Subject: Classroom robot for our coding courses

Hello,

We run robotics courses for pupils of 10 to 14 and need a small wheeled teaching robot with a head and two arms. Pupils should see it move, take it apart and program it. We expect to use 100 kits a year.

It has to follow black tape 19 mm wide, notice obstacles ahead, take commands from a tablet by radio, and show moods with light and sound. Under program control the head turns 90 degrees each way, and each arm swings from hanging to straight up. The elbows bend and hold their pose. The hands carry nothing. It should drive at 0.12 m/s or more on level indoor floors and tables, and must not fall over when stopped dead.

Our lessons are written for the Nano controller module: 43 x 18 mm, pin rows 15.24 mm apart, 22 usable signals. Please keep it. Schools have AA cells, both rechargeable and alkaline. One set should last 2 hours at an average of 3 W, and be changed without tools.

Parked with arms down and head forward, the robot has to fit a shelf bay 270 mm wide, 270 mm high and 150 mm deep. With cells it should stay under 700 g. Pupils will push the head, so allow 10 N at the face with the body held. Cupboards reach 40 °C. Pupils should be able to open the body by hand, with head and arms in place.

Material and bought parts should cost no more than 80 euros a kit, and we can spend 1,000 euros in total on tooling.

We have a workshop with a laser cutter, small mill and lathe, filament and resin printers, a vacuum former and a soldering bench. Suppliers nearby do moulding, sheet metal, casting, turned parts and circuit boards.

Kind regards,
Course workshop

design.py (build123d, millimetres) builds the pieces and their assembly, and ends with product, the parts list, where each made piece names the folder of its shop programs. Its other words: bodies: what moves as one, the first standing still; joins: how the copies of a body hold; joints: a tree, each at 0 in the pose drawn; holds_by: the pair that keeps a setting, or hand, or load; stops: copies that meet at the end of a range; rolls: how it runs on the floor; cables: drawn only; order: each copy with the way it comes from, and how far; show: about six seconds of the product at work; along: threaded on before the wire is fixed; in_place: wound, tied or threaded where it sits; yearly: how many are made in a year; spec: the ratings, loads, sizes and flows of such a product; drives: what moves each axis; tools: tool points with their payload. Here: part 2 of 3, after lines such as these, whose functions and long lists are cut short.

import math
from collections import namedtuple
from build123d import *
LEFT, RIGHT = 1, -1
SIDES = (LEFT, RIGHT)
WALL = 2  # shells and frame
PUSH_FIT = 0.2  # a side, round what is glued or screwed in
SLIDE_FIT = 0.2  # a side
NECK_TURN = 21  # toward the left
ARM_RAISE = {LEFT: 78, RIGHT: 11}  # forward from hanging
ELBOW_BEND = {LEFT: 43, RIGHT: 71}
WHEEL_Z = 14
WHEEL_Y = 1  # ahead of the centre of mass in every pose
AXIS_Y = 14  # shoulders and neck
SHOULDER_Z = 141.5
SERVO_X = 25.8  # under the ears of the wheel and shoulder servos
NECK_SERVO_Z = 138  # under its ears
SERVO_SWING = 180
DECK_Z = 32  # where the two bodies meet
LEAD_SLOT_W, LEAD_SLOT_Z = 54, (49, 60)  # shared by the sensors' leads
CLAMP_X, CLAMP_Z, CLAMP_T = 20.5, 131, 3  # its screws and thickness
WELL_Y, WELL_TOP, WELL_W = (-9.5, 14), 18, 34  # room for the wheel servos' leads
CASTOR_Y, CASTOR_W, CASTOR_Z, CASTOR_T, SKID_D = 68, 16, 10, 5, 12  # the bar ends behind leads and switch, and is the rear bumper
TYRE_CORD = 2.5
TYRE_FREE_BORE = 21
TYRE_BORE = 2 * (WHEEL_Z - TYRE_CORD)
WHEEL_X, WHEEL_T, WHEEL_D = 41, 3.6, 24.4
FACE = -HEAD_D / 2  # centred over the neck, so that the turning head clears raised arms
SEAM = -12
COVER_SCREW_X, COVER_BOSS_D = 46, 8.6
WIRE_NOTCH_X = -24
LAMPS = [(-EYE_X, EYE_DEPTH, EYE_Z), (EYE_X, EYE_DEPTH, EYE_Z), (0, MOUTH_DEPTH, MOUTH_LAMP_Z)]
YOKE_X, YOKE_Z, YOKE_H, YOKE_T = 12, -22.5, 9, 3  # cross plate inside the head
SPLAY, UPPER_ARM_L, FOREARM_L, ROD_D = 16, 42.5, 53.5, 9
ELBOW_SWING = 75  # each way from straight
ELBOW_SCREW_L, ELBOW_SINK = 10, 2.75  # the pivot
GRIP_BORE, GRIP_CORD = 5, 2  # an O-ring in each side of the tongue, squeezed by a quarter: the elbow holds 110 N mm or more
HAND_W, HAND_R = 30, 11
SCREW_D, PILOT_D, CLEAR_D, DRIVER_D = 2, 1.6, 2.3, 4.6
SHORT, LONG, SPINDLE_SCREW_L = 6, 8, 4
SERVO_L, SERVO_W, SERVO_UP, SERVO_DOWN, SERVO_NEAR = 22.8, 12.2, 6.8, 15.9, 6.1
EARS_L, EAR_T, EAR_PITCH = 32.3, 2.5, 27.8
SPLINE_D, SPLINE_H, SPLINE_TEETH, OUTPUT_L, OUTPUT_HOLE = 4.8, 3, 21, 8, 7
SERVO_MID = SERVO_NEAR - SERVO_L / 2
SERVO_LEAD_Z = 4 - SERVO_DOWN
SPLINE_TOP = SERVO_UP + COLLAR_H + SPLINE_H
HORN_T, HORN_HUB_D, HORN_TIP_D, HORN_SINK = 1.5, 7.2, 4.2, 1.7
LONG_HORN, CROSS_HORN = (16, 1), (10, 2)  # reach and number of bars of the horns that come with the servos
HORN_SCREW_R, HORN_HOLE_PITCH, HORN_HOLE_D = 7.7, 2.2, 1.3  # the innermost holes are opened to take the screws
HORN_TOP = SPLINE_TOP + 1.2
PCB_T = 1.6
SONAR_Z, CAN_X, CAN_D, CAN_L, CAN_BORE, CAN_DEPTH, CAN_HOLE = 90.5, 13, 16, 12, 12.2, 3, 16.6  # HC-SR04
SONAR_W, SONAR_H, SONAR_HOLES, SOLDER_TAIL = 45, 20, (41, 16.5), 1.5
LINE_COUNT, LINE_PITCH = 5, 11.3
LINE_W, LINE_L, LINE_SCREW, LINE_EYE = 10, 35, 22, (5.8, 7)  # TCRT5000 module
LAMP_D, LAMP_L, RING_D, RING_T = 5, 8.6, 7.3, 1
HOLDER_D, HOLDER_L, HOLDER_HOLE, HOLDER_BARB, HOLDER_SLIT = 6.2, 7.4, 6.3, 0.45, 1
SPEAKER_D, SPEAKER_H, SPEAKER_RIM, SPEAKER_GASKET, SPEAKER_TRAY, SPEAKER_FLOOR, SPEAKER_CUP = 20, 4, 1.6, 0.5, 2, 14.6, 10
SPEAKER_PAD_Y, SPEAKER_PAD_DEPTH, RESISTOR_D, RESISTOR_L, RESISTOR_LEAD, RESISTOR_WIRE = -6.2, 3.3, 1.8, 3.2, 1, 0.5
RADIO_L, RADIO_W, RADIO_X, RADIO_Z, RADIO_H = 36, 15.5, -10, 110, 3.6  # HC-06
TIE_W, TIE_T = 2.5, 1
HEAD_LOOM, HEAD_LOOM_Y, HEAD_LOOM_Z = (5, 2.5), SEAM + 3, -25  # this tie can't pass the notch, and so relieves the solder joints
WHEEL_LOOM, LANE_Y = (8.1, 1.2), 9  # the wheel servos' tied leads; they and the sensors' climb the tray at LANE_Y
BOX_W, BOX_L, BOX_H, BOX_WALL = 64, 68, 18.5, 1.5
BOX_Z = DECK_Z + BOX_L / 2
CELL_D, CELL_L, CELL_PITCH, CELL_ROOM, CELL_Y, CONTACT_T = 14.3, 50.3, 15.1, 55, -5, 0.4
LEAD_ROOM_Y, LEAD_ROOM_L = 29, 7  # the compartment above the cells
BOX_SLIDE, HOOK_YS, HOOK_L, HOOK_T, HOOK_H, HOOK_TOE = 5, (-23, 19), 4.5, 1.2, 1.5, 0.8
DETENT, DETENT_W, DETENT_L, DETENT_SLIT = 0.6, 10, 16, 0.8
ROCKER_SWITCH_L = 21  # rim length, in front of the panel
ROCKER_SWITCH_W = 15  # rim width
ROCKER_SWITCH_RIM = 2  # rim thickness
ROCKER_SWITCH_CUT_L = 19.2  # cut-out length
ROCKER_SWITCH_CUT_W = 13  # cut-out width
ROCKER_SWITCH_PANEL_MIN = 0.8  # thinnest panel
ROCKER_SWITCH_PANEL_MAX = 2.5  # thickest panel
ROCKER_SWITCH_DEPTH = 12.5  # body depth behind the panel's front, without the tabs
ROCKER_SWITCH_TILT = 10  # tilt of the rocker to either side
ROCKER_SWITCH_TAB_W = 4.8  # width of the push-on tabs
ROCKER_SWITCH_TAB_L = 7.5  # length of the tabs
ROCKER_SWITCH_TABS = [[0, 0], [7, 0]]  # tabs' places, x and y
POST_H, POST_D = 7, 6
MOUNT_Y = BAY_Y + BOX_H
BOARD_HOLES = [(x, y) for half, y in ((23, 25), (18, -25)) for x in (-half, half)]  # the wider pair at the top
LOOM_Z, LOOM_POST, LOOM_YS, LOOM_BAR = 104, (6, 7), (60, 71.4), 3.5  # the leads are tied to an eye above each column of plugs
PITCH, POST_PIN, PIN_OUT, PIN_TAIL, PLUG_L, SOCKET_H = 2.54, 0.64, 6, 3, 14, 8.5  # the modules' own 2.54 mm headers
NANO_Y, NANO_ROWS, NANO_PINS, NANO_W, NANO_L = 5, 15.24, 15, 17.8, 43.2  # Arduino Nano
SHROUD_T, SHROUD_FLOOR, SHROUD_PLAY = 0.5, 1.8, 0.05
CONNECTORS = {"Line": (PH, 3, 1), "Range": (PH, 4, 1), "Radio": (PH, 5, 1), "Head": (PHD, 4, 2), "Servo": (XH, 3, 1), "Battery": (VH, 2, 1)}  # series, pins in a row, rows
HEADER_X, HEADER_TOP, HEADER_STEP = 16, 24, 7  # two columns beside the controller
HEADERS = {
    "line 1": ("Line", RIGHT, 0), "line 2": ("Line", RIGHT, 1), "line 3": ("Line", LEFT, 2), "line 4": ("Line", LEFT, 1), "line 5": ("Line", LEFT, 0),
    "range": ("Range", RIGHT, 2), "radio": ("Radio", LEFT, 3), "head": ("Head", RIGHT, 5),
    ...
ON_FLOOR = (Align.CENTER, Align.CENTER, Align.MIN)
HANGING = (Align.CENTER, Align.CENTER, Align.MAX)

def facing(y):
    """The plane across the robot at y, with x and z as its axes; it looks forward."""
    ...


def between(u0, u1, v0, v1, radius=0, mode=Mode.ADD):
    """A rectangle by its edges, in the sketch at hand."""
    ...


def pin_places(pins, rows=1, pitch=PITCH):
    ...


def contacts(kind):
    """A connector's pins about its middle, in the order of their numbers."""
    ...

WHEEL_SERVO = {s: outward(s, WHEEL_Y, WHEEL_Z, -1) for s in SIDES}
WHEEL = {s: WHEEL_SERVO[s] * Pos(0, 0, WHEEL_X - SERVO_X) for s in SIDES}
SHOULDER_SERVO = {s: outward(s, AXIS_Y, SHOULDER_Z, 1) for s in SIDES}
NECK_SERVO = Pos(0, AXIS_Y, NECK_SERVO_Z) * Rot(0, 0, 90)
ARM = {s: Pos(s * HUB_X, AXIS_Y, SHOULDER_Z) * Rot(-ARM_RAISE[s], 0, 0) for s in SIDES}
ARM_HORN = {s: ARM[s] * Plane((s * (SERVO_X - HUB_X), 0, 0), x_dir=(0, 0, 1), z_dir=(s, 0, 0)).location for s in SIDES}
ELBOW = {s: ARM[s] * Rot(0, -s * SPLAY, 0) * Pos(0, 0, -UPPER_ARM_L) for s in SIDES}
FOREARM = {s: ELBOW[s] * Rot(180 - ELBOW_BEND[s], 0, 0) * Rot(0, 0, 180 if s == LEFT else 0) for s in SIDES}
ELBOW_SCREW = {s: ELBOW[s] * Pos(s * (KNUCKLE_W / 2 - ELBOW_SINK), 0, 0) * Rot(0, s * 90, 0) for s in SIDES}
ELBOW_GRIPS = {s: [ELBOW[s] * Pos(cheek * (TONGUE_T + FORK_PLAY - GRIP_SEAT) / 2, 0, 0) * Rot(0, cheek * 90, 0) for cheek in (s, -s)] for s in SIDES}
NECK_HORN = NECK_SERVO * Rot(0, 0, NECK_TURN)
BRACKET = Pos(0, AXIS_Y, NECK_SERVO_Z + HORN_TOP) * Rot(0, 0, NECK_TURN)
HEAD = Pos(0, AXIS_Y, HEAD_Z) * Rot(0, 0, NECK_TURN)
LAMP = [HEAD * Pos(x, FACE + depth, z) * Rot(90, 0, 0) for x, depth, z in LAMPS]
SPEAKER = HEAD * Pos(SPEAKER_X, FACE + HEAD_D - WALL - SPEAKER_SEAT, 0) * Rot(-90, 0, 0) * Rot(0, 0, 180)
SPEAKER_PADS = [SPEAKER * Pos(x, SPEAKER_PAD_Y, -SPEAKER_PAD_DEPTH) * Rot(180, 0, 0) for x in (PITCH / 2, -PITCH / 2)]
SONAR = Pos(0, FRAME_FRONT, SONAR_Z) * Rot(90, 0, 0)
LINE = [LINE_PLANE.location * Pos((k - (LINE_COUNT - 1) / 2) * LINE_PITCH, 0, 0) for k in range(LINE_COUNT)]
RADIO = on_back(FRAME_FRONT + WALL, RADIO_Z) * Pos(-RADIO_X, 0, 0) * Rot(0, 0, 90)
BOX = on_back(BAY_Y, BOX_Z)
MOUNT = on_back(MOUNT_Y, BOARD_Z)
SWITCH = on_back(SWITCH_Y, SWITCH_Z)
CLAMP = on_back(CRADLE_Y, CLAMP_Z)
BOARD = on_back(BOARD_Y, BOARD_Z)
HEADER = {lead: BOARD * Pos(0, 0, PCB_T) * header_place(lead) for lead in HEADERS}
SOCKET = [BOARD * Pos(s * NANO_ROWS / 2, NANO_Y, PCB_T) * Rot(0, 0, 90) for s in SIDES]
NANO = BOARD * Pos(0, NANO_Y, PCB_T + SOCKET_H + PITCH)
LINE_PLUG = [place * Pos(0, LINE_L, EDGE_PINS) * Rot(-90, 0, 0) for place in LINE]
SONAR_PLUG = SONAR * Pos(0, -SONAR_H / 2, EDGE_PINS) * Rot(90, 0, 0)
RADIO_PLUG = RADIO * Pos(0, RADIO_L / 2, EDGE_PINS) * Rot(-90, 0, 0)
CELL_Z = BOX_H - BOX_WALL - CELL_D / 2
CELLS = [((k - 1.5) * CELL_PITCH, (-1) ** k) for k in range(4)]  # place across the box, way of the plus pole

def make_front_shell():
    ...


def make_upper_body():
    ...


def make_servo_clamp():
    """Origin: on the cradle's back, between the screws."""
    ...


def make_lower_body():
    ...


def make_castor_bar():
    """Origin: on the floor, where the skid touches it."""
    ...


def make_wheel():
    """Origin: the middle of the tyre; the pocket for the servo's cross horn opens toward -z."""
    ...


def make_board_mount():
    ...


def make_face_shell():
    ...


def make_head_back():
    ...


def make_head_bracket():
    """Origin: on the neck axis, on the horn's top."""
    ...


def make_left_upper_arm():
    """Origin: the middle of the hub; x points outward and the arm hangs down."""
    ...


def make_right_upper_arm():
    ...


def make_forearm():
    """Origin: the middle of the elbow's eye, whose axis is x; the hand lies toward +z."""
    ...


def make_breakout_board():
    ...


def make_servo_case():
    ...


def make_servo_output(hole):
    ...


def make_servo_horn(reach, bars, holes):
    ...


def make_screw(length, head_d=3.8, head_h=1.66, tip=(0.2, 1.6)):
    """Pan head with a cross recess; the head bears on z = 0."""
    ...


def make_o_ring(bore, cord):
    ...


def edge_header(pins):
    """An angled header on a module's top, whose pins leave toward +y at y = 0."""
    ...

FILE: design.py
def make_range_sensor_board():
    header = edge_header(4)
    with BuildPart() as board:
        with BuildSketch():
            Rectangle(SONAR_W, SONAR_H)
            with GridLocations(*SONAR_HOLES, 2, 2):
                Circle(SCREW_D / 2 + 0.1, mode=Mode.SUBTRACT)
        extrude(amount=PCB_T)
        with BuildSketch(Plane.XY.offset(PCB_T)):  # crystal
            with Locations((0, 7.5)):
                SlotOverall(10, 3.6)
        extrude(amount=3.5)
        with GridLocations(11, 0, 3, 1):  # chips
            Box(4, 9, 1.6, align=HANGING)
        with BuildSketch():  # solder tails of header, crystal and cans
            with Locations((0, (PITCH - SONAR_H) / 2)), Locations(*pin_places(4)):
                Circle(0.6)
            with Locations((0, 7.5)), GridLocations(2 * PITCH, 0, 2, 1):
                Circle(0.6)
            with GridLocations(2 * CAN_X, 12, 2, 2):
                Circle(0.6)
        extrude(amount=-SOLDER_TAIL)
        with Locations(Pos(0, -SONAR_H / 2, 0) * Rot(0, 0, 180)):
            add(header)
    return board.part


def make_range_sensor_can():
    with BuildPart() as can:
        Cylinder(CAN_D / 2, CAN_L, align=ON_FLOOR)
        fillet(can.edges().group_by(Axis.Z)[-1], 0.5)
        with Locations((0, 0, CAN_L)):
            Hole(CAN_BORE / 2, CAN_DEPTH + 2)
    return can.part


def make_range_sensor_mesh():
    """Black liner, mesh and cone inside a can."""
    r, floor = CAN_BORE / 2, CAN_L - CAN_DEPTH
    with BuildPart() as mesh:
        with BuildSketch(Plane.XZ):
            Polygon((0, floor - 2), (r, floor - 2), (r, CAN_L - 0.2), (r - 0.3, CAN_L - 0.2), (r - 0.3, floor), (3.5, floor), (1, floor - 1), (0, floor - 0.5), align=None)
        revolve(axis=Axis.Z)
    return mesh.part


def make_line_sensor_board():
    header = edge_header(3)
    with BuildPart() as board:
        with BuildSketch():
            between(-LINE_W / 2, LINE_W / 2, LINE_EYE[1], LINE_L)
            with Locations((0, LINE_SCREW)):
                Circle(CLEAR_D / 2, mode=Mode.SUBTRACT)
        extrude(amount=PCB_T)
        with Locations((0, 14, PCB_T)), GridLocations(4, 0, 2, 1):  # resistors
            Box(1.3, 2, 0.6, align=ON_FLOOR)
        with Locations((0, LINE_L, 0)):
            add(header)
    return board.part


def make_line_sensor_eye():
    thick, long = LINE_EYE
    with BuildPart() as eye:
        with BuildSketch():
            between(-LINE_W / 2, LINE_W / 2, 1, long)
        extrude(amount=thick)
        with BuildSketch(facing(1)):  # emitter and receiver
            with Locations((0, thick / 2)), GridLocations(4.4, 0, 2, 1):
                Circle(1.5)
        extrude(amount=1)
        fillet(eye.edges().group_by(Axis.Y)[0], 0.8)
    return eye.part


def make_radio():
    header = edge_header(4)
    with BuildPart() as radio:
        Box(RADIO_W, RADIO_L, PCB_T, align=ON_FLOOR)
        with Locations((0, -4, PCB_T)):  # the module on its carrier, its aerial toward -y
            Box(13, 27, 1, align=ON_FLOOR)
        with Locations((0, 0, PCB_T)):
            Box(8, 15, RADIO_H - PCB_T, align=ON_FLOOR)
        with Locations((0, RADIO_L / 2, 0)):
            add(header)
    return radio.part


def make_controller():
    with BuildPart() as nano:
        Box(NANO_W, NANO_L, PCB_T, align=ON_FLOOR)
        with GridLocations(NANO_ROWS, 0, 2, 1):
            Box(PITCH, NANO_PINS * PITCH, PITCH, align=HANGING)
        with GridLocations(NANO_ROWS, PITCH, 2, NANO_PINS):
            Box(POST_PIN, POST_PIN, PITCH + PIN_OUT, align=HANGING)
        with Locations(Location((0, 3, PCB_T), (0, 0, 45))):  # processor
            Box(7, 7, 1.2, align=ON_FLOOR)
        with Locations((0, -8, PCB_T)):  # reset button
            Box(6, 3.5, 2, align=ON_FLOOR)
    return nano.part


def make_usb_socket():
    """USB Mini-B, its mouth toward +y."""
    with BuildPart() as usb:
        with Locations((0, NANO_L / 2 - 3, PCB_T)):
            Box(7.7, 9.2, 3.9, align=ON_FLOOR)
        with Locations((0, NANO_L / 2 - 1, PCB_T + 0.4)):
            Box(6.9, 6, 3.1, align=ON_FLOOR, mode=Mode.SUBTRACT)
    return usb.part


def shroud_outline(kind, inset):
    series, pins, rows = CONNECTORS[kind]
    x, y = (pins - 1) * series.pitch / 2 + series.ends - inset, (rows - 1) * series.pitch / 2 - inset
    with BuildSketch() as outline:
        between(-x, x, -y - series.back, y + series.front)
    return outline.sketch


def key_outline(kind, inset):
    """The slot in a shroud's front wall, or the plug's key that enters it."""
    series, pins, rows = CONNECTORS[kind]
    x, y = (pins - 1) * series.pitch / 2 - SHROUD_T - inset, (rows - 1) * series.pitch / 2
    with BuildSketch() as outline:
        between(-x, x, y, y + series.front)
    return outline.sketch


def make_header(kind):
    series = CONNECTORS[kind][0]
    with BuildPart() as header:
        extrude(shroud_outline(kind, 0), amount=series.height)
        with BuildSketch(Plane.XY.offset(SHROUD_FLOOR)):
            add(shroud_outline(kind, SHROUD_T))
            add(key_outline(kind, 0))
        extrude(amount=series.height, mode=Mode.SUBTRACT)
        with BuildSketch(Plane.XY.offset(-PIN_TAIL)):
            with Locations(*contacts(kind)):
                Rectangle(series.pin, series.pin)
        extrude(amount=PIN_TAIL + series.height - SHROUD_T)
    return header.part


def make_keyed_plug(kind):
    """Origin: as its header's."""
    series = CONNECTORS[kind][0]
    with BuildPart() as plug:
        with BuildSketch(Plane.XY.offset(SHROUD_FLOOR)):
            add(shroud_outline(kind, SHROUD_T + SHROUD_PLAY))
            add(key_outline(kind, SHROUD_PLAY))
        extrude(amount=series.mated - SHROUD_FLOOR)
        with BuildSketch(Plane.XY.offset(series.mated)):  # rim to pull it by
            add(shroud_outline(kind, 0))
        extrude(amount=-2 * SHROUD_T)
        with Locations(*contacts(kind)):
            Box(series.pin - 0.02, series.pin - 0.02, series.height, align=ON_FLOOR, mode=Mode.SUBTRACT)
            with Locations((0, 0, series.mated)):
                Box(series.pitch - SHROUD_T, series.pitch - SHROUD_T, 1, align=HANGING, mode=Mode.SUBTRACT)
    return plug.part


def make_plug(pins):
    with BuildPart() as plug:
        Box(pins * PITCH, PITCH, PLUG_L, align=ON_FLOOR)
        with Locations(*pin_places(pins)):
            Box(POST_PIN - 0.02, POST_PIN - 0.02, PIN_OUT + 0.5, align=ON_FLOOR, mode=Mode.SUBTRACT)
        with Locations(*[(x, y, PLUG_L) for x, y in pin_places(pins)]):
            Box(1.7, 1.7, 1, align=HANGING, mode=Mode.SUBTRACT)
    return plug.part


def make_socket():
    with BuildPart() as socket:
        Box(NANO_PINS * PITCH, PITCH, SOCKET_H, align=ON_FLOOR)
        with Locations(*pin_places(NANO_PINS)):
            Box(POST_PIN, POST_PIN, PIN_TAIL, align=HANGING)
        with Locations(*[(x, y, SOCKET_H) for x, y in pin_places(NANO_PINS)]):
            Box(POST_PIN - 0.02, POST_PIN - 0.02, PIN_OUT + 0.5, align=HANGING, mode=Mode.SUBTRACT)
    return socket.part


def contact_plates():
    with BuildPart() as plates:
        for end, runs in ((1, ((0, 0), (1, 2), (3, 3))), (-1, ((0, 1), (2, 3)))):
            with BuildSketch(facing(CELL_Y + end * CELL_ROOM / 2)):
                for first, last in runs:
                    between(CELLS[first][0] - 5, CELLS[last][0] + 5, CELL_Z - 5, CELL_Z + 5)
            extrude(amount=end * CONTACT_T)
    return plates.part


def make_battery_box():
    plates = contact_plates()
    with BuildPart() as box:
        with BuildSketch(Plane.XY.offset(BOX_WALL)):
            RectangleRounded(BOX_W, BOX_L, 1.5)
        extrude(amount=BOX_H - BOX_WALL)
        fillet(box.edges().group_by(Axis.Z)[-1], 0.8)
        with BuildSketch(Plane.XY.offset(BOX_WALL)):
            with Locations((0, CELL_Y)):
                Rectangle(4 * CELL_PITCH, CELL_ROOM - 2 * CONTACT_T)
            with Locations((0, LEAD_ROOM_Y)):
                Rectangle(4 * CELL_PITCH, LEAD_ROOM_L)
        extrude(amount=BOX_H - 2 * BOX_WALL, mode=Mode.SUBTRACT)
        add(plates, mode=Mode.SUBTRACT)
        with Locations((0, CELL_Y, BOX_H - BOX_WALL)), GridLocations(CELL_PITCH, 0, 3, 1):  # ribs between the cells
            Box(0.5, CELL_ROOM - 12, CELL_D / 2 + 1, align=HANGING)
        width = 4 * CELL_PITCH + 2 * HOOK_TOE + SLIDE_FIT
        for y in HOOK_YS:  # a gate and a groove in each side wall for each of the lid's hooks
            with Locations((0, y - BOX_SLIDE, BOX_WALL)):
                Box(width, HOOK_L + 2 * SLIDE_FIT, HOOK_H, align=ON_FLOOR, mode=Mode.SUBTRACT)
            with Locations((0, y - BOX_SLIDE / 2, BOX_WALL + HOOK_H - SLIDE_FIT / 2)):
                Box(width, HOOK_L + BOX_SLIDE + 2 * SLIDE_FIT, HOOK_T + SLIDE_FIT + SLIDE_FIT / 2, align=ON_FLOOR, mode=Mode.SUBTRACT)
    return box.part


def make_battery_lid():
    side, toe = 2 * CELL_PITCH - SLIDE_FIT / 2, BOX_WALL + HOOK_H
    bump = LEAD_ROOM_Y - LEAD_ROOM_L / 2
    tip = bump + 3 * DETENT
    with BuildPart() as lid:
        with BuildSketch():
            RectangleRounded(BOX_W, BOX_L, 1.5)
            Circle(CLEAR_D / 2, mode=Mode.SUBTRACT)  # pierced at assembly
            between(-DETENT_W / 2 - DETENT_SLIT, DETENT_W / 2 + DETENT_SLIT, tip - DETENT_L, tip + DETENT_SLIT, mode=Mode.SUBTRACT)
            between(-DETENT_W / 2, DETENT_W / 2, tip - DETENT_L, tip)  # the detent's tongue
        extrude(amount=BOX_WALL)
        with BuildSketch(Plane.YZ):  # its bump lies behind the wall above the cells
            Polygon((bump, BOX_WALL), (tip, BOX_WALL), (bump + DETENT, BOX_WALL + DETENT), align=None)
        extrude(amount=DETENT_W / 2, both=True)
        for y in HOOK_YS:
            with BuildSketch(facing(y)):
                between(side - HOOK_T, side, BOX_WALL, toe)
                between(side - HOOK_T, 2 * CELL_PITCH + HOOK_TOE, toe, toe + HOOK_T)
                mirror(about=Plane.YZ)
            extrude(amount=HOOK_L / 2, both=True)
    return lid.part


def make_battery_contacts():
    """A plate at each plus pole and a cone spring at each minus pole, linked in series."""
    spring = CELL_ROOM - CELL_L - 2 * CONTACT_T
    plates = contact_plates()
    with BuildPart() as links:
        add(plates)
        with Locations(*[Pos(x, CELL_Y - way * (CELL_ROOM / 2 - CONTACT_T), CELL_Z) * Rot(-90 * way, 0, 0) for x, way in CELLS]):
            Cone(4, 2.5, spring, align=ON_FLOOR)
    return links.part


def make_rocker_switch_housing():
    with BuildPart() as housing:
        with Locations((0, 0, ROCKER_SWITCH_RIM / 2)):
            Box(ROCKER_SWITCH_L, ROCKER_SWITCH_W, ROCKER_SWITCH_RIM)
        fillet(housing.edges().filter_by(Axis.Z), 1)
        chamfer(housing.faces().sort_by(Axis.Z)[-1].edges(), 0.5)
        with Locations((0, 0, -ROCKER_SWITCH_DEPTH / 2)):
            Box(ROCKER_SWITCH_CUT_L - 0.3, ROCKER_SWITCH_CUT_W - 0.3, ROCKER_SWITCH_DEPTH)
        with BuildSketch(Plane.XZ):  # snap wedges at both ends; their slopes take every panel thickness
            end = ROCKER_SWITCH_CUT_L / 2 - 0.2
            Polygon((end, -ROCKER_SWITCH_PANEL_MIN), (end + 0.75, -ROCKER_SWITCH_PANEL_MAX - 0.4), (end, -ROCKER_SWITCH_DEPTH * 0.65), align=None)
            mirror(about=Plane.YZ)
        extrude(amount=ROCKER_SWITCH_CUT_W * 0.22, both=True)
        with Locations((0, 0, -2.5 - ROCKER_SWITCH_L / 10)):  # well for the rocker
            Box(ROCKER_SWITCH_CUT_L - 2.3, ROCKER_SWITCH_CUT_W - 1.7, ROCKER_SWITCH_L, align=(Align.CENTER, Align.CENTER, Align.MIN), mode=Mode.SUBTRACT)
        with Locations(Location((0, 0, ROCKER_SWITCH_RIM / 2), (90, 0, 0))):
            Cylinder(0.65, ROCKER_SWITCH_CUT_W - 0.8, mode=Mode.SUBTRACT)  # the rocker's pivots snap in here
        with Locations(*[(x, y, -ROCKER_SWITCH_DEPTH - ROCKER_SWITCH_TAB_L / 2) for x, y in ROCKER_SWITCH_TABS]):
            Box(0.8, ROCKER_SWITCH_TAB_W, ROCKER_SWITCH_TAB_L)
        with Locations(*[Location((x, y, -ROCKER_SWITCH_DEPTH - ROCKER_SWITCH_TAB_L * 0.6), (0, 90, 0)) for x, y in ROCKER_SWITCH_TABS]):
            Cylinder(ROCKER_SWITCH_TAB_W / 7, 2, mode=Mode.SUBTRACT)
    return housing.part


def make_rocker_switch_rocker():
    r, slope = ROCKER_SWITCH_CUT_L / 2 - 1.3, math.tan(math.radians(ROCKER_SWITCH_TILT))
    top = ROCKER_SWITCH_RIM / 2 + 0.3  # height of the V's bottom above the pivot
    with BuildPart() as level:
        with BuildSketch(Plane.XZ):
            Circle(r)
            Polygon((0, top), (r, top + r * slope), (r, -2), (-r, -2), (-r, top + r * slope), align=None, mode=Mode.INTERSECT)
        extrude(amount=ROCKER_SWITCH_CUT_W / 2 - 1, both=True)
        with Locations(Location((0, 0, 0), (90, 0, 0))):
            Cylinder(0.6, ROCKER_SWITCH_CUT_W - 0.9)
        with BuildSketch(Plane(Location((0.55 * r, 0, top + 0.55 * r * slope), (0, -ROCKER_SWITCH_TILT, 0)))):
            Rectangle(r * 0.4, 0.6)  # I: on
        extrude(amount=-0.2, mode=Mode.SUBTRACT)
        with BuildSketch(Plane(Location((-0.55 * r, 0, top + 0.55 * r * slope), (0, ROCKER_SWITCH_TILT, 0)))):
            Circle(r * 0.2)  # O: off
            Circle(r * 0.2 - 0.5, mode=Mode.SUBTRACT)
        extrude(amount=-0.2, mode=Mode.SUBTRACT)
    with BuildPart() as rocker:
        with Locations(Location((0, 0, ROCKER_SWITCH_RIM / 2), (0, -ROCKER_SWITCH_TILT, 0))):
            add(level.part)
    return rocker.part


def make_cell():
    with BuildPart() as cell:
        Cylinder(CELL_D / 2, CELL_L - 1.2, align=ON_FLOOR)
        chamfer(cell.edges().filter_by(GeomType.CIRCLE), 0.4)
        Cylinder(2.55, CELL_L, align=ON_FLOOR)
    return cell.part


def make_lamp_holder():
    with BuildPart() as holder:
        Cylinder(RING_D / 2, RING_T, align=ON_FLOOR)
        fillet(holder.edges().group_by(Axis.Z)[-1], 0.4)
        Cylinder(HOLDER_D / 2, HOLDER_L - RING_T, align=HANGING)
        with Locations((0, 0, -WALL - PUSH_FIT)):  # barbs behind the wall
            Cone(HOLDER_D / 2, HOLDER_D / 2 + HOLDER_BARB, WALL, align=HANGING)
        Cylinder(LAMP_D / 2 - 0.01, 2 * HOLDER_L, mode=Mode.SUBTRACT)
        with PolarLocations(0, 2, angular_range=180):  # slits let the four fingers give
            Box(RING_D, HOLDER_SLIT, HOLDER_L, align=HANGING, mode=Mode.SUBTRACT)
    return holder.part


def make_lamp():
    with BuildPart() as lamp:
        with BuildSketch(Plane.XZ):
            with BuildLine():
                Polyline((0, LAMP_L), (0, 0), (2.9, 0), (2.9, 1), (LAMP_D / 2, 1), (LAMP_D / 2, LAMP_L - LAMP_D / 2))
                RadiusArc((LAMP_D / 2, LAMP_L - LAMP_D / 2), (0, LAMP_L), -LAMP_D / 2)
            make_face()
        revolve(axis=Axis.Z)
        with Locations(*pin_places(2)):
            Box(0.5, 0.5, 4, align=HANGING)
    return lamp.part


def make_speaker_basket():
    a, b, g = SPEAKER_D / 2 - SPEAKER_RIM - 0.8, SPEAKER_FLOOR / 2, -SPEAKER_GASKET
    with BuildPart() as basket:
        with BuildSketch(Plane.XZ):
            Polygon((0, -SPEAKER_TRAY), (0, -SPEAKER_H), (SPEAKER_CUP / 2, -SPEAKER_H), (SPEAKER_CUP / 2, -SPEAKER_TRAY - 0.5), (b + 0.4, -SPEAKER_TRAY - 0.5), (a + 0.5, g - 0.5),
                    (SPEAKER_D / 2, g - 0.5), (SPEAKER_D / 2, 0), (a + 0.8, 0), (a + 0.8, g), (a, g), (b, -SPEAKER_TRAY), align=None)
        revolve(axis=Axis.Z)
        with Locations((0, SPEAKER_PAD_Y, -SPEAKER_PAD_DEPTH)):  # solder pads
            Box(4.5, 1.8, 0.8, align=ON_FLOOR)
    return basket.part


def make_speaker_cone():
    a, g = SPEAKER_D / 2 - SPEAKER_RIM, -SPEAKER_GASKET
    line = [(0, -0.6), (2, -0.8), (3.6, -1.4), (a - 2.2, g), (a, g)]
    with BuildPart() as cone:
        with BuildSketch(Plane.XZ):
            Polygon(*line, *[(r, z + 0.25) for r, z in reversed(line)], align=None)
        revolve(axis=Axis.Z)
    return cone.part


def make_resistor():
    with BuildPart() as resistor:
        with Locations((0, 0, RESISTOR_LEAD)):
            Cylinder(RESISTOR_D / 2, RESISTOR_L, align=ON_FLOOR)
        fillet(resistor.edges().filter_by(GeomType.CIRCLE), 0.5)
        Cylinder(RESISTOR_WIRE / 2, RESISTOR_L + 2 * RESISTOR_LEAD, align=ON_FLOOR, mode=Mode.SUBTRACT)
    return resistor.part


def make_resistor_leads():
    with BuildPart() as leads:
        Cylinder(RESISTOR_WIRE / 2, RESISTOR_L + 2 * RESISTOR_LEAD, align=ON_FLOOR)
    return leads.part


def make_cable_tie(width, height):
    """Drawn round a bundle of that section, whose axis is z; the head lies at +y."""
    with BuildPart() as tie:
        with BuildSketch():
            RectangleRounded(width + 2 * TIE_T, height + 2 * TIE_T, TIE_T + 0.1)
            Rectangle(width, height, mode=Mode.SUBTRACT)
        extrude(amount=TIE_W / 2, both=True)
        with Locations((0, height / 2 + 2.3, 0)):
            Box(5, 3.6, 4.7)
        with Locations((0, height / 2 + TIE_T + 2, 0)):  # its pocket for the pawl
            Box(2.8, 4, TIE_W + 0.3, mode=Mode.SUBTRACT)
    return tie.part


# ---------------------------------------------------------------- assembly
OUTPUTS = [ARM_HORN[LEFT], ARM_HORN[RIGHT], NECK_HORN]
horn_screws = lambda horn: [horn * Pos(s * HORN_SCREW_R, 0, HORN_TOP - HORN_T) * Rot(180, 0, 0) for s in SIDES]
of_kind = lambda kind: [HEADER[lead] for lead in HEADERS if HEADERS[lead][0] == kind]
RADIO_TIE = RADIO * Pos(0, 0, (RADIO_H - WALL) / 2) * Rot(90, 0, 0)
LOOM_L = LOOM_YS[1] - LOOM_YS[0] + LOOM_BAR

if __name__ == "__main__":
    servo_case, output, wheel_output = make_servo_case(), make_servo_output(SCREW_D), make_servo_output(PILOT_D)
    horn, cross_horn = make_servo_horn(*LONG_HORN, [SCREW_D + 0.1] + 3 * [HORN_HOLE_D]), make_servo_horn(*CROSS_HORN, [HORN_HOLE_D])
    short, long, spindle_screw = make_screw(SHORT), make_screw(LONG), make_screw(SPINDLE_SCREW_L, 4, 1.6, (0.75, 0.25))
    wheel, tyre, forearm, elbow_screw, cell = make_wheel(), make_o_ring(TYRE_BORE, TYRE_CORD), make_forearm(), make_screw(ELBOW_SCREW_L), make_cell()
    can, mesh, line_board, line_eye = make_range_sensor_can(), make_range_sensor_mesh(), make_line_sensor_board(), make_line_sensor_eye()
    header, plug = {kind: make_header(kind) for kind in CONNECTORS}, {kind: make_keyed_plug(kind) for kind in CONNECTORS}
    plug_3, plug_4, socket = make_plug(3), make_plug(4), make_socket()
    holder, lamp, loom_tie, grip = make_lamp_holder(), make_lamp(), make_cable_tie(LOOM_L, LOOM_POST[0]), make_o_ring(GRIP_BORE, GRIP_CORD)
    assembly = Compound(children=[
        Location() * make_lower_body(),  # Lower body-1
        Location() * make_upper_body(),  # Upper body-1
        Location((0, CASTOR_Y, 0)) * make_castor_bar(),  # Castor bar-1
        Location() * make_front_shell(),  # Front shell-1
        *[WHEEL_SERVO[s] * servo_case for s in SIDES],  # Wheel servo case
        *[WHEEL_SERVO[s] * wheel_output for s in SIDES],  # Wheel servo output
        *[WHEEL_SERVO[s] * Pos(SERVO_MID + end * EAR_PITCH / 2, 0, EAR_T) * long for s in SIDES for end in SIDES],  # Wheel servo screw
        *[WHEEL_SERVO[s] * cross_horn for s in SIDES],  # Wheel horn
        *[WHEEL[s] * wheel for s in SIDES],  # Wheel
        *[WHEEL[s] * tyre for s in SIDES],  # Tyre
        *[WHEEL[s] * Pos(0, 0, WHEEL_T / 2) * long for s in SIDES],  # Wheel screw
        *[place * servo_case for place in (*SHOULDER_SERVO.values(), NECK_SERVO)],  # Servo case
        *[place * output for place in OUTPUTS],  # Servo output
        CLAMP * make_servo_clamp(),  # Servo clamp-1
        *[CLAMP * Pos(s * CLAMP_X, 0, CLAMP_T) * long for s in SIDES],  # Clamp screw
        *[place * horn for place in OUTPUTS],  # Servo horn
        *[place * Pos(0, 0, HORN_TOP) * spindle_screw for place in OUTPUTS],  # Spindle screw
        ARM[LEFT] * make_left_upper_arm(),  # Left upper arm-1
        ARM[RIGHT] * make_right_upper_arm(),  # Right upper arm-1
        *[place * short for s in SIDES for place in horn_screws(ARM_HORN[s])],  # Arm horn screw
        *[FOREARM[s] * forearm for s in SIDES],  # Forearm
        *[ELBOW_SCREW[s] * elbow_screw for s in SIDES],  # Elbow screw
        *[place * grip for s in SIDES for place in ELBOW_GRIPS[s]],  # Elbow friction ring
        BRACKET * make_head_bracket(),  # Head bracket-1
        *[place * long for place in horn_screws(NECK_HORN)],  # Neck horn screw
        HEAD * make_face_shell(),  # Face shell-1
        HEAD * make_head_back(),  # Head back-1
        *[HEAD * Pos(s * x, SEAM + YOKE_T, z) * Rot(-90, 0, 0) * long for x, z in ((YOKE_X, YOKE_Z), (COVER_SCREW_X, 0)) for s in SIDES],  # Head screw
        *[place * holder for place in LAMP],  # LED holder
        *[place * Pos(0, 0, RING_T - HOLDER_L - 1) * lamp for place in LAMP],  # LED
        SPEAKER * make_speaker_basket(),  # Speaker-1
        SPEAKER * make_speaker_cone(),  # Speaker cone-1
        SPEAKER_PADS[1] * make_resistor(),  # Speaker resistor-1
        SPEAKER_PADS[1] * make_resistor_leads(),  # Resistor leads-1
        SONAR * make_range_sensor_board(),  # Range sensor board-1
        *[SONAR * Pos(s * CAN_X, 0, PCB_T) * can for s in SIDES],  # Range sensor can
        *[SONAR * Pos(s * CAN_X, 0, PCB_T) * mesh for s in SIDES],  # Range sensor mesh
        *[SONAR * place * Pos(0, 0, PCB_T) * short for place in GridLocations(*SONAR_HOLES, 2, 2)],  # Range sensor screw
        *[place * line_board for place in LINE],  # Line sensor board
        *[place * line_eye for place in LINE],  # Line sensor eye
        *[place * Pos(0, LINE_SCREW, PCB_T) * short for place in LINE],  # Line sensor screw
        RADIO * make_radio(),  # Radio-1
        RADIO_TIE * make_cable_tie(RADIO_W, RADIO_H + WALL),  # Radio tie-1
        BOX * make_battery_lid(),  # Battery lid-1
        BOX * Pos(0, 0, BOX_WALL) * short,  # Lid screw-1
        BOX * make_battery_box(),  # Battery box-1
        BOX * make_battery_contacts(),  # Battery contacts-1
        SWITCH * make_rocker_switch_housing(),  # Power switch-1
        SWITCH * make_rocker_switch_rocker(),  # Power switch rocker-1
        *[BOX * Pos(x, CELL_Y + way * (CELL_ROOM / 2 - CONTACT_T - CELL_L), CELL_Z) * Rot(-90 * way, 0, 0) * cell for x, way in CELLS],  # Cell
        MOUNT * make_board_mount(),  # Board mount-1
        BOARD * make_breakout_board(),  # Breakout board-1
        *[BOARD * Pos(x, y, PCB_T) * short for x, y in BOARD_HOLES],  # Board screw
        *[place * socket for place in SOCKET],  # Controller socket
        NANO * make_controller(),  # Controller-1
        NANO * make_usb_socket(),  # USB socket-1
        *[place * header["Line"] for place in of_kind("Line")],  # Line header
        *[place * header["Range"] for place in of_kind("Range")],  # Range header
        *[place * header["Radio"] for place in of_kind("Radio")],  # Radio header
        *[place * header["Head"] for place in of_kind("Head")],  # Head header
        *[place * header["Servo"] for place in of_kind("Servo")],  # Servo header
        *[place * header["Battery"] for place in of_kind("Battery")],  # Battery header
        *[place * plug["Line"] for place in of_kind("Line")],  # Line plug
        *[place * plug["Range"] for place in of_kind("Range")],  # Range plug
        *[place * plug["Radio"] for place in of_kind("Radio")],  # Radio plug
        *[place * plug["Head"] for place in of_kind("Head")],  # Head plug
        *[place * plug["Servo"] for place in of_kind("Servo")],  # Servo plug
        *[place * plug["Battery"] for place in of_kind("Battery")],  # Battery plug
        *[place * plug_3 for place in LINE_PLUG],  # Three way plug
        *[place * plug_4 for place in (SONAR_PLUG, RADIO_PLUG)],  # Four way plug
        *[Pos(s * HEADER_X, LOOM_YS[1] - LOOM_L / 2, LOOM_Z) * Rot(0, 0, s * 90) * loom_tie for s in SIDES],  # Loom tie
        Pos(0, LANE_Y, DECK_Z + TIE_W) * make_cable_tie(*WHEEL_LOOM),  # Wheel lead tie-1
        HEAD * Pos(WIRE_NOTCH_X, HEAD_LOOM_Y, HEAD_LOOM_Z) * make_cable_tie(*HEAD_LOOM),  # Head lead tie-1
    ])


# ---------------------------------------------------------------- wiring
WIRE_D, WIRE_PITCH, BEND_R, LAYER = 1.1, 1.25, 4, 1.6  # 26 AWG
# Every lead rises in a loop before it goes down to its plug, so that the battery box comes away with all plugs in
OVER_Z, RISE_Y, ARCH_Z, DOWN_Y = 110, 46, 146, 61  # the innermost lead: over the box, up, across and down

DIP_Y, DIP_Z = 28, 121  # the shoulders' leads hang down first
HEAD_DIP_X, HEAD_DIP_Y, HEAD_DIP_ZS = -24, 33, (124, 164)  # and so do the head's, for its full turn
LANES = {"line 1": -22, "right wheel": -16.5, "line 2": -11, "range": -6.5, "line 3": 6.5, "line 4": 11, "left wheel": 16.5, "line 5": 22}
CROSSING_Z = (72, 82, 92)  # where the sensors' wires change places
BATTERY_WIRE_D, BATTERY_BEND_R = 1.6, 5  # 22 AWG
# Places of minus, plus and the signals on a module whose pins read GND VCC OUT, VCC TRIG ECHO GND, and RXD TXD GND VCC
LINE_PINS, SONAR_PINS, RADIO_PINS = (0, 1, 2), (3, 0, 1, 2), (2, 3, 1, 0)
SERVO_COLOURS = ("#5a3217", "#c8201a", "#e8801a")
JUMPER_COLOURS = ("#151515", "#c8201a", "#e0c020", "#1c9c5c")
HEAD_COLOURS = ("#7a5aa0", "#9a9a9a", "#1c9c5c", "#2050c0", "#e0c020", "#e8801a", "#151515", "#c8201a")
X, Y, Z = Vector(1, 0, 0), Vector(0, 1, 0), Vector(0, 0, 1)
spot = lambda place, x=0, y=0, z=0: (place * Pos(x, y, z)).position
way = lambda place, x=0, y=0, z=1: spot(place, x, y, z) - place.position
plain = lambda v: [round(c, 3) for c in v]


def wire(colour, corners, d=WIRE_D, radius=BEND_R):
    """One wire through corners (body, point), each rounded."""
    heading = [(b[1] - a[1]).normalized() for a, b in zip(corners, corners[1:])]
    through = [[corners[0][0], corners[0][1], heading[0]]]
    for (body, point), into, out in zip(corners[1:], heading, heading[1:]):
        reach = max(radius * math.tan(math.radians(into.get_angle(out)) / 2), 1.5)
        through += [[body, point - into * reach, into], [body, point + out * reach, out]]
    through.append([*corners[-1], heading[-1]])
    return {"d": d, "finish": f"{colour} plastic", "through": [[body, plain(point), plain(to)] for body, point, to in through]}


def ribbon(colours, corners):
    """Wires side by side through corners (middle, step from one place to the next, and each wire's place if they are out of order)."""
    point = lambda k, middle, step, places=range(len(colours)): Vector(middle) + step * (places[k] - (len(colours) - 1) / 2)
    return [wire(colour, [("frame", point(k, *corner)) for corner in corners]) for k, colour in enumerate(colours)]


def terminals(lead):
    """Where the wires enter a lead's plug, by pin."""
    kind = HEADERS[lead][0]
    return [spot(HEADER[lead], x, y, CONNECTORS[kind][0].mated) for x, y in contacts(kind)]


def to_header(lead, z, wires=3):
    """The last corners of a lead that comes at height z: up and over its loop, down through the tie, and into its plug."""
    kind, side, place = HEADERS[lead]
    pins = terminals(lead)
    end, step, flat = (pins[0] + pins[wires - 1]) / 2, pins[1] - pins[0], X * -side * WIRE_PITCH
    x, rise, arch, down = side * HEADER_X, RISE_Y - place * LAYER, ARCH_Z + place * LAYER, DOWN_Y + place * LAYER
    return [((x, rise, z), flat), ((x, rise, arch), flat), ((x, down, arch), flat), ((x, down, end.Z), flat), (end, step)]


def up_the_tray(lead, z, wires=3):
    _, side, place = HEADERS[lead]
    over = OVER_Z + place * LAYER
    return [((LANES[lead], LANE_Y, level), X * -side * WIRE_PITCH) for level in (z, over)] + to_header(lead, over, wires)


def sensor_lead(lead, plug, rise, pins):
    """From the module's pins up the tray, where the loose wires cross into the header's order."""
    turn = spot(plug, z=PLUG_L + rise)
    lane = lambda z: (LANES[lead], LANE_Y, z)
    low, middle, high = CROSSING_Z
    return ribbon(JUMPER_COLOURS[:len(pins)], [(spot(plug, z=PLUG_L), X * PITCH, pins), (turn, X * 2, pins), (lane(turn.Z), X * WIRE_PITCH, pins),
                                               (lane(low), X * WIRE_PITCH, pins), (lane(middle), Y * 2 * WIRE_PITCH)] + up_the_tray(lead, high, len(pins)))


def servo_root(servo):
    return spot(servo, SERVO_NEAR - 1, 0, SERVO_LEAD_Z)


def wheel_lead(lead, s):
    root, front, flat = servo_root(WHEEL_SERVO[s]), WELL_Y[0] + 1, X * -s * WIRE_PITCH
    return ribbon(SERVO_COLOURS, [(root, Z * WIRE_PITCH), ((root.X, front, WHEEL_Z), Z * WIRE_PITCH), ((s * 3.5, front, WHEEL_Z), Z * WIRE_PITCH), ((s * 3.5, 3, WHEEL_Z), Z * WIRE_PITCH),
                                  ((s * 2.2, LANE_Y, WHEEL_Z + 3), flat), ((s * 2.2, LANE_Y, DECK_Z + 8), flat)] + up_the_tray(lead, LEAD_SLOT_Z[0] - 1))


def shoulder_lead(lead, s):
    root, flat = servo_root(SHOULDER_SERVO[s]), X * -s * WIRE_PITCH
    return ribbon(SERVO_COLOURS, [(root, Z * WIRE_PITCH), ((root.X, DIP_Y, root.Z), (Y + Z) * WIRE_PITCH), ((root.X, DIP_Y, DIP_Z), flat)] + to_header(lead, DIP_Z))


def neck_lead():
    root, flat = servo_root(NECK_SERVO), X * -WIRE_PITCH
    return ribbon(SERVO_COLOURS, [(root, flat), ((root.X, DIP_Y, root.Z), flat)] + to_header("neck", root.Z))


def radio_lead():
    turn, over = spot(RADIO_PLUG, z=PLUG_L + BEND_R + 1), OVER_Z + HEADERS["radio"][2] * LAYER
    return ribbon(JUMPER_COLOURS, [(spot(RADIO_PLUG, z=PLUG_L), Z * PITCH, RADIO_PINS), (turn, Z * PITCH, RADIO_PINS),
                                   ((turn.X - 3, DIP_Y, over), X * -WIRE_PITCH)] + to_header("radio", over, len(RADIO_PINS)))


def battery_leads():
    """Down behind the board from the box: minus to the plug, and plus to it through the switch."""
    minus, plus = terminals("battery")
    feed, switched = [spot(SWITCH, x, y, -ROCKER_SWITCH_DEPTH - ROCKER_SWITCH_TAB_L) for x, y in ROCKER_SWITCH_TABS]
    gap, turn = MOUNT_Y + WALL + POST_H / 2, BATTERY_BEND_R + 0.25
    top, under = BOX_Z + BOX_L / 2, minus.Z - 2 * turn
    from_box = lambda x: [(x, gap - 2 * turn, top), (x, gap - 2 * turn, top + turn), (x, gap, top + turn)]
    to_plug = lambda x, end: [(x, gap, under), (end.X, end.Y + turn, under), end + Y * turn, end]
    runs = [(JUMPER_COLOURS[0], from_box(minus.X) + to_plug(minus.X, minus)),
            (JUMPER_COLOURS[1], from_box(feed.X) + [(feed.X, gap, feed.Z), feed]),
            (JUMPER_COLOURS[1], [switched, (switched.X, gap, switched.Z)] + to_plug(switched.X, plus))]
    return [wire(colour, [("frame", Vector(point)) for point in run], BATTERY_WIRE_D, BATTERY_BEND_R) for colour, run in runs]


def head_leads():
    roots = [(x + dx, FACE + depth + HOLDER_L + 4, z, SEAM - 2.5) for x, depth, z in LAMPS for dx, _ in pin_places(2)]
    roots += [(*spot(HEAD.inverse() * pad, z=reach), 0) for pad, reach in zip(SPEAKER_PADS, (0, RESISTOR_L + 2 * RESISTOR_LEAD))]
    pins, layer = terminals("head"), (HEADERS["head"][2] + 0.5) * LAYER
    low, high = HEAD_DIP_ZS
    wires = []
    for colour, (x, y, z, turn), (du, dv), end in zip(HEAD_COLOURS, roots, pin_places(4, 2, WIRE_PITCH), pins[1::2] + pins[::2]):
        dip, column, arch, down = HEAD_DIP_X + du, RIGHT * HEADER_X + du, ARCH_Z + layer + dv, DOWN_Y + layer + dv
        inside = [(x, y, z), (x, turn, z), (WIRE_NOTCH_X + du, HEAD_LOOM_Y + dv, -12), (WIRE_NOTCH_X + du, HEAD_LOOM_Y + dv, -37.5 + dv), (WIRE_NOTCH_X + du + 4, 3, -38.5 + dv)]
        outside = [(dip, HEAD_DIP_Y + dv, high + dv), (dip, HEAD_DIP_Y + dv, low + dv), (dip, RISE_Y - dv, low + dv), (dip, RISE_Y - dv, arch),
                   (column, down, arch), (column, down, end.Z), end]
        wires.append(wire(colour, [("head", spot(HEAD, *p)) for p in inside] + [("frame", Vector(p)) for p in outside]))
    return wires


# ---------------------------------------------------------------- product
copies = lambda name, count, first=1: [f"{name}-{k}" for k in range(first, first + count)]
printed = lambda folder: {"folder": folder, "material": "PLA", "finish": "white plastic"}
unit = lambda name, material, finish, grams, **more: {"bought": name, "material": material, "finish": finish, "grams": grams, **more}
put = lambda names, source, travel: {"put": names if isinstance(names, list) else [names], "from": plain(source), "travel": travel}
SERVO = "hobby servo micro 9 g, 180 deg, potentiometer feedback, 4.8 to 6 V, 0.16 N m"
WHEEL_DRIVE = "hobby servo micro 9 g, turns on and on, 4.8 to 6 V, 110 to 130 rpm, 0.13 N m, cable 350 mm"
SONAR_UNIT, LINE_UNIT = "ultrasonic range sensor module HC-SR04, 5 V 15 mA", "reflective line sensor module TCRT5000, 10 x 35, 5 V 15 mA"
BOX_UNIT, NANO_UNIT = "battery box with sliding lid 4 x AA, 68 x 64 x 18.5, 22 AWG leads", "controller module Arduino Nano, USB Mini-B, 5 V 20 mA"
SPEAKER_UNIT, RESISTOR_UNIT = "small loudspeaker 20 x 4, 8 ohm, 0.5 W", "axial resistor 220 ohm, 0.125 W"
SWITCH_UNIT = "rectangular rocker switch 21 x 15, cut-out 19.2 x 13, 1-pole, 10 A"
# Connector: its name and rating, and the grams of header and plug
CONNECTOR_UNITS = {
    "Line": ("JST PH 1x3, 2 mm pitch, 2 A", 0.15, 0.15), "Range": ("JST PH 1x4, 2 mm pitch, 2 A", 0.2, 0.2), "Radio": ("JST PH 1x5, 2 mm pitch, 2 A", 0.25, 0.25),
    "Head": ("JST PHD 2x4, 2 mm pitch, 3 A", 0.35, 0.4), "Servo": ("JST XH 1x3, 2.5 mm pitch, 3 A", 0.3, 0.3), "Battery": ("JST VH 1x2, 3.96 mm pitch, 10 A", 0.7, 0.9),
}
NAMED = [(1, LEFT, "left"), (2, RIGHT, "right")]
HEADER_COPIES, PLUG_COPIES = [[copy for kind in CONNECTORS for copy in copies(f"{kind} {half}", len(of_kind(kind)))] for half in ("header", "plug")]
LINE_PLUGS, (SONAR_PLUG_COPY, RADIO_PLUG_COPY) = copies("Three way plug", LINE_COUNT), copies("Four way plug", 2)
HEAD_BACKWARD = way(HEAD, 0, 1, 0)

product = {
    "name": "3D-printed wheeled educational robot",
    "yearly": 100,
    "pieces": {
        "Lower body": printed("lower_body"),
        "Upper body": printed("upper_body"),
        "Castor bar": printed("castor_bar"),
        "Front shell": printed("front_shell"),
        "Servo clamp": printed("servo_clamp"),
        "Wheel": printed("wheel"),
        "Left upper arm": printed("left_upper_arm"),
        "Right upper arm": printed("right_upper_arm"),
        "Forearm": printed("forearm"),
        "Head bracket": printed("head_bracket"),
        "Face shell": printed("face_shell"),
        "Head back": printed("head_back"),
        "Board mount": printed("board_mount"),
        "Breakout board": {"folder": "breakout_board", "material": "FR4", "finish": "#a81c1c plastic"},
        "Wheel servo case": unit(WHEEL_DRIVE, "ABS", "#12306e plastic", 8.5),
        "Wheel servo output": unit(WHEEL_DRIVE, "acetal (POM)", "white plastic", 0.5),
        "Wheel horn": unit(WHEEL_DRIVE, "acetal (POM)", "white plastic", 0.4),
        "Servo case": unit(SERVO, "ABS", "#12306e plastic", 8.5),
        "Servo output": unit(SERVO, "acetal (POM)", "white plastic", 0.5,
                             threads=[{"male": False, "d": SCREW_D, "pitch": 0.4, "from": [0, 0, SPLINE_TOP], "to": [0, 0, SPLINE_TOP - OUTPUT_HOLE]}]),
        "Servo horn": unit(SERVO, "acetal (POM)", "white plastic", 0.4),
        "Tyre": {"bought": f"ORING {TYRE_FREE_BORE}x{TYRE_CORD}", "material": "rubber NBR", "finish": "black rubber"},
        **{name: {"bought": f"TAPPING 2x{LONG}"} for name in ("Wheel screw", "Wheel servo screw", "Clamp screw", "Neck horn screw", "Head screw")},
        **{name: {"bought": f"TAPPING 2x{SHORT}"} for name in ("Arm horn screw", "Range sensor screw", "Line sensor screw", "Lid screw", "Board screw")},
        "Spindle screw": {"bought": f"ISO7045 M2x{SPINDLE_SCREW_L}"},
        "Elbow screw": {"bought": f"TAPPING 2x{ELBOW_SCREW_L}"},
        "Elbow friction ring": {"bought": f"ORING {GRIP_BORE}x{GRIP_CORD}", "material": "rubber NBR", "finish": "black rubber"},
        "LED holder": unit("panel clip for a 5 mm LED, snap-in", "PA6", "black plastic", 0.1),
        "LED": unit("LED 5 mm red and green, two leads, 2 V 20 mA", "epoxy", "#b9a3a0 plastic", 0.3),
        "Speaker": unit(SPEAKER_UNIT, "zinc steel", "zinc steel", 2.4),
        "Speaker cone": unit(SPEAKER_UNIT, "polyester film", "black plastic", 0.1, flexible=True),
        "Speaker resistor": unit(RESISTOR_UNIT, "epoxy", "#c9b083 paint", 0.02),
        "Resistor leads": unit(RESISTOR_UNIT, "copper", "nickel", 0.01),
        "Range sensor board": unit(SONAR_UNIT, "FR4", "#1a4a9a plastic", 4.5),
        "Range sensor can": unit(SONAR_UNIT, "aluminium 5052-H32", "aluminium", 1.6),
        "Range sensor mesh": unit(SONAR_UNIT, "ABS", "#2c2a24 plastic", 0.4),
        "Line sensor board": unit(LINE_UNIT, "FR4", "#1a4a9a plastic", 1.3),
        "Line sensor eye": unit(LINE_UNIT, "PC", "black plastic", 0.4),
        "Radio": unit("serial Bluetooth radio module HC-06, 3.6 to 6 V 40 mA", "FR4", "#1a4a9a plastic", 3.5),
        **{name: unit("cable tie 2.5 x 100, nylon, 80 N", "pa66", "natural white nylon", 0.2, flexible=True) for name in ("Radio tie", "Loom tie", "Wheel lead tie", "Head lead tie")},
        "Battery box": unit(BOX_UNIT, "ABS", "black plastic", 24),
        "Battery lid": unit(BOX_UNIT, "ABS", "black plastic", 7),
        "Battery contacts": unit(BOX_UNIT, "spring steel", "nickel", 5),
        "Power switch": unit(SWITCH_UNIT, "pa66", "black plastic", 3),
        "Power switch rocker": unit(SWITCH_UNIT, "pa66", "black plastic", 1),
        "Cell": unit("CELL AA NiMH 1.2 V 2 Ah", "steel", "#3f8f4a paint", 27),
        "Controller": unit(NANO_UNIT, "FR4", "#1a4a9a plastic", 6),
        "USB socket": unit(NANO_UNIT, "steel", "nickel", 1),
        "Controller socket": unit("socket strip for a module, 15 ways at 2.54 mm", "PBT-GF30", "black plastic", 0.65),
        **{f"{kind} header": unit(f"keyed header {name}", "PA6", "natural white nylon", grams) for kind, (name, grams, _) in CONNECTOR_UNITS.items()},
        **{f"{kind} plug": unit(f"keyed crimp plug with contacts {name}", "PA6", "natural white nylon", grams) for kind, (name, _, grams) in CONNECTOR_UNITS.items()},
        "Three way plug": unit("crimp plug housing with contacts 1x3, 2.54 mm pitch, 3 A", "PA6", "black plastic", 0.4),
        "Four way plug": unit("crimp plug housing with contacts 1x4, 2.54 mm pitch, 3 A", "PA6", "black plastic", 0.5),
    },
    "bodies": {
        "frame": ["Lower body-1"],
        **{f"{side} wheel": [f"{name}-{k}" for name in ("Wheel", "Tyre", "Wheel horn", "Wheel servo output", "Wheel screw")] for k, _, side in NAMED},
        **{f"{side} arm": [f"{side.title()} upper arm-1", *copies("Arm horn screw", 2, 2 * k - 1),
                           *[f"{name}-{k}" for name in ("Servo output", "Servo horn", "Spindle screw", "Elbow screw")]] for k, _, side in NAMED},
        **{f"{side} forearm": [f"Forearm-{k}", *copies("Elbow friction ring", 2, 2 * k - 1)] for k, _, side in NAMED},
        "head": ["Head bracket-1", "Face shell-1", "Head back-1", "Servo output-3", "Servo horn-3", "Spindle screw-3", "Speaker-1", "Speaker cone-1",
                 "Speaker resistor-1", "Resistor leads-1", "Head lead tie-1", *copies("Neck horn screw", 2), *copies("Head screw", 4), *copies("LED holder", 3), *copies("LED", 3)],
        "switch": ["Power switch rocker-1"],
    },
    "joins": [
        ["Upper body-1", "Lower body-1", "press"],
        ["Upper body-1", "Lower body-1", "snap"],  # the tenons' barbs
        ["Castor bar-1", "Lower body-1", "glue"],
        ["Front shell-1", "Upper body-1", "snap"],
        ["Battery box-1", "Battery lid-1", "snap"],  # the detent that keeps it down on the hooks
        ["Power switch-1", "Board mount-1", "snap"],
        ["Board mount-1", "Battery box-1", "glue"],
        ["Speaker-1", "Head back-1", "glue"],  # an adhesive pad or putty
        ["Resistor leads-1", "Speaker-1", "solder"],
        ["Radio tie-1", "Radio-1", "tie"],
        ["Radio tie-1", "Upper body-1", "tie"],
        *[[tie, "Board mount-1", "tie"] for tie in copies("Loom tie", 2)],
        *[[case, "Upper body-1", "press"] for case in copies("Servo case", 3)],  # between the pockets' ribs
        *[[holder, "Face shell-1", "snap"] for holder in copies("LED holder", 3)],
        *[[*pair, "press"] for pair in zip(copies("LED", 3), copies("LED holder", 3))],
        *[[part, "Breakout board-1", "solder"] for part in HEADER_COPIES + copies("Controller socket", 2)],
        # Controller and plugs are held by their sprung contacts, and pull off by hand
        *[["Controller-1", socket, "press"] for socket in copies("Controller socket", 2)],
        *[[*pair, "press"] for pair in zip(PLUG_COPIES + LINE_PLUGS + [SONAR_PLUG_COPY, RADIO_PLUG_COPY],
                                           HEADER_COPIES + copies("Line sensor board", LINE_COUNT) + ["Range sensor board-1", "Radio-1"])],
    ],
    "joints": [
        *[{"name": f"{side} wheel", "type": "hinge", "on": "frame", "moves": f"{side} wheel", "at": [s * WHEEL_X, WHEEL_Y, WHEEL_Z], "axis": [1, 0, 0]} for _, s, side in NAMED],
        *[{"name": f"{side} shoulder", "type": "hinge", "on": "frame", "moves": f"{side} arm", "at": [s * (SERVO_X + SPLINE_TOP), AXIS_Y, SHOULDER_Z], "axis": [-1, 0, 0],
           "range": [-ARM_RAISE[s], SERVO_SWING - ARM_RAISE[s]]} for _, s, side in NAMED],
        *[{"name": f"{side} elbow", "type": "hinge", "on": f"{side} arm", "moves": f"{side} forearm", "at": plain(spot(ELBOW[s])), "axis": list(way(ELBOW[s], -1, 0, 0)),
           "range": [-ELBOW_SWING - ELBOW_BEND[s], ELBOW_SWING - ELBOW_BEND[s]], "holds_by": [f"Elbow friction ring-{2 * k - 1}", f"{side.title()} upper arm-1"]} for k, s, side in NAMED],
        {"name": "neck", "type": "hinge", "on": "frame", "moves": "head", "at": [0, AXIS_Y, NECK_SERVO_Z + SPLINE_TOP], "axis": [0, 0, 1],
         "range": [-SERVO_SWING / 2 - NECK_TURN, SERVO_SWING / 2 - NECK_TURN]},
        {"name": "power switch", "type": "hinge", "on": "frame", "moves": "switch", "at": plain(spot(SWITCH, z=ROCKER_SWITCH_RIM / 2)), "axis": plain(way(SWITCH, 0, 1, 0)),
         "range": [0, 2 * ROCKER_SWITCH_TILT], "holds_by": ["Power switch rocker-1", "Power switch-1"]},
    ],
    "stops": [{"joint": f"{side} elbow", "at": end - ELBOW_BEND[s], "between": [f"Forearm-{k}", f"{side.title()} upper arm-1"]} for k, s, side in NAMED for end in (-ELBOW_SWING, ELBOW_SWING)],
    # At 4.8 V; peak is the stall torque, and rated a third of it. The controller ramps the wheels at 0.5 m/s2; a harder stop lands on the toe skids.
    # Arms and neck need no rule between them: the head's corner swings 58.6, and the hands pass at 62 however the elbows are set.
    "drives": [
        *[{"joint": f"{side} wheel", "by": [f"Wheel servo case-{k}", f"Wheel servo output-{k}"], "rated": 0.043, "peak": 0.13, "speed": 660} for k, _, side in NAMED],
        *[{"joint": joint, "by": [f"Servo case-{k}", f"Servo output-{k}"], "rated": 0.053, "peak": 0.16, "speed": 600} for k, joint in enumerate(("left shoulder", "right shoulder", "neck"), 1)],
    ],
    "tools": [{"on": f"Forearm-{k}", "at": plain(spot(FOREARM[s], z=FOREARM_L + HAND_W / 2)), "payload_kg": 0} for k, s, _ in NAMED],  # the fingers are fixed and carry nothing
    "rolls": {"along": [0, -1, 0], "wheels": [[f"{side} wheel", f"Tyre-{k}"] for k, _, side in NAMED]},
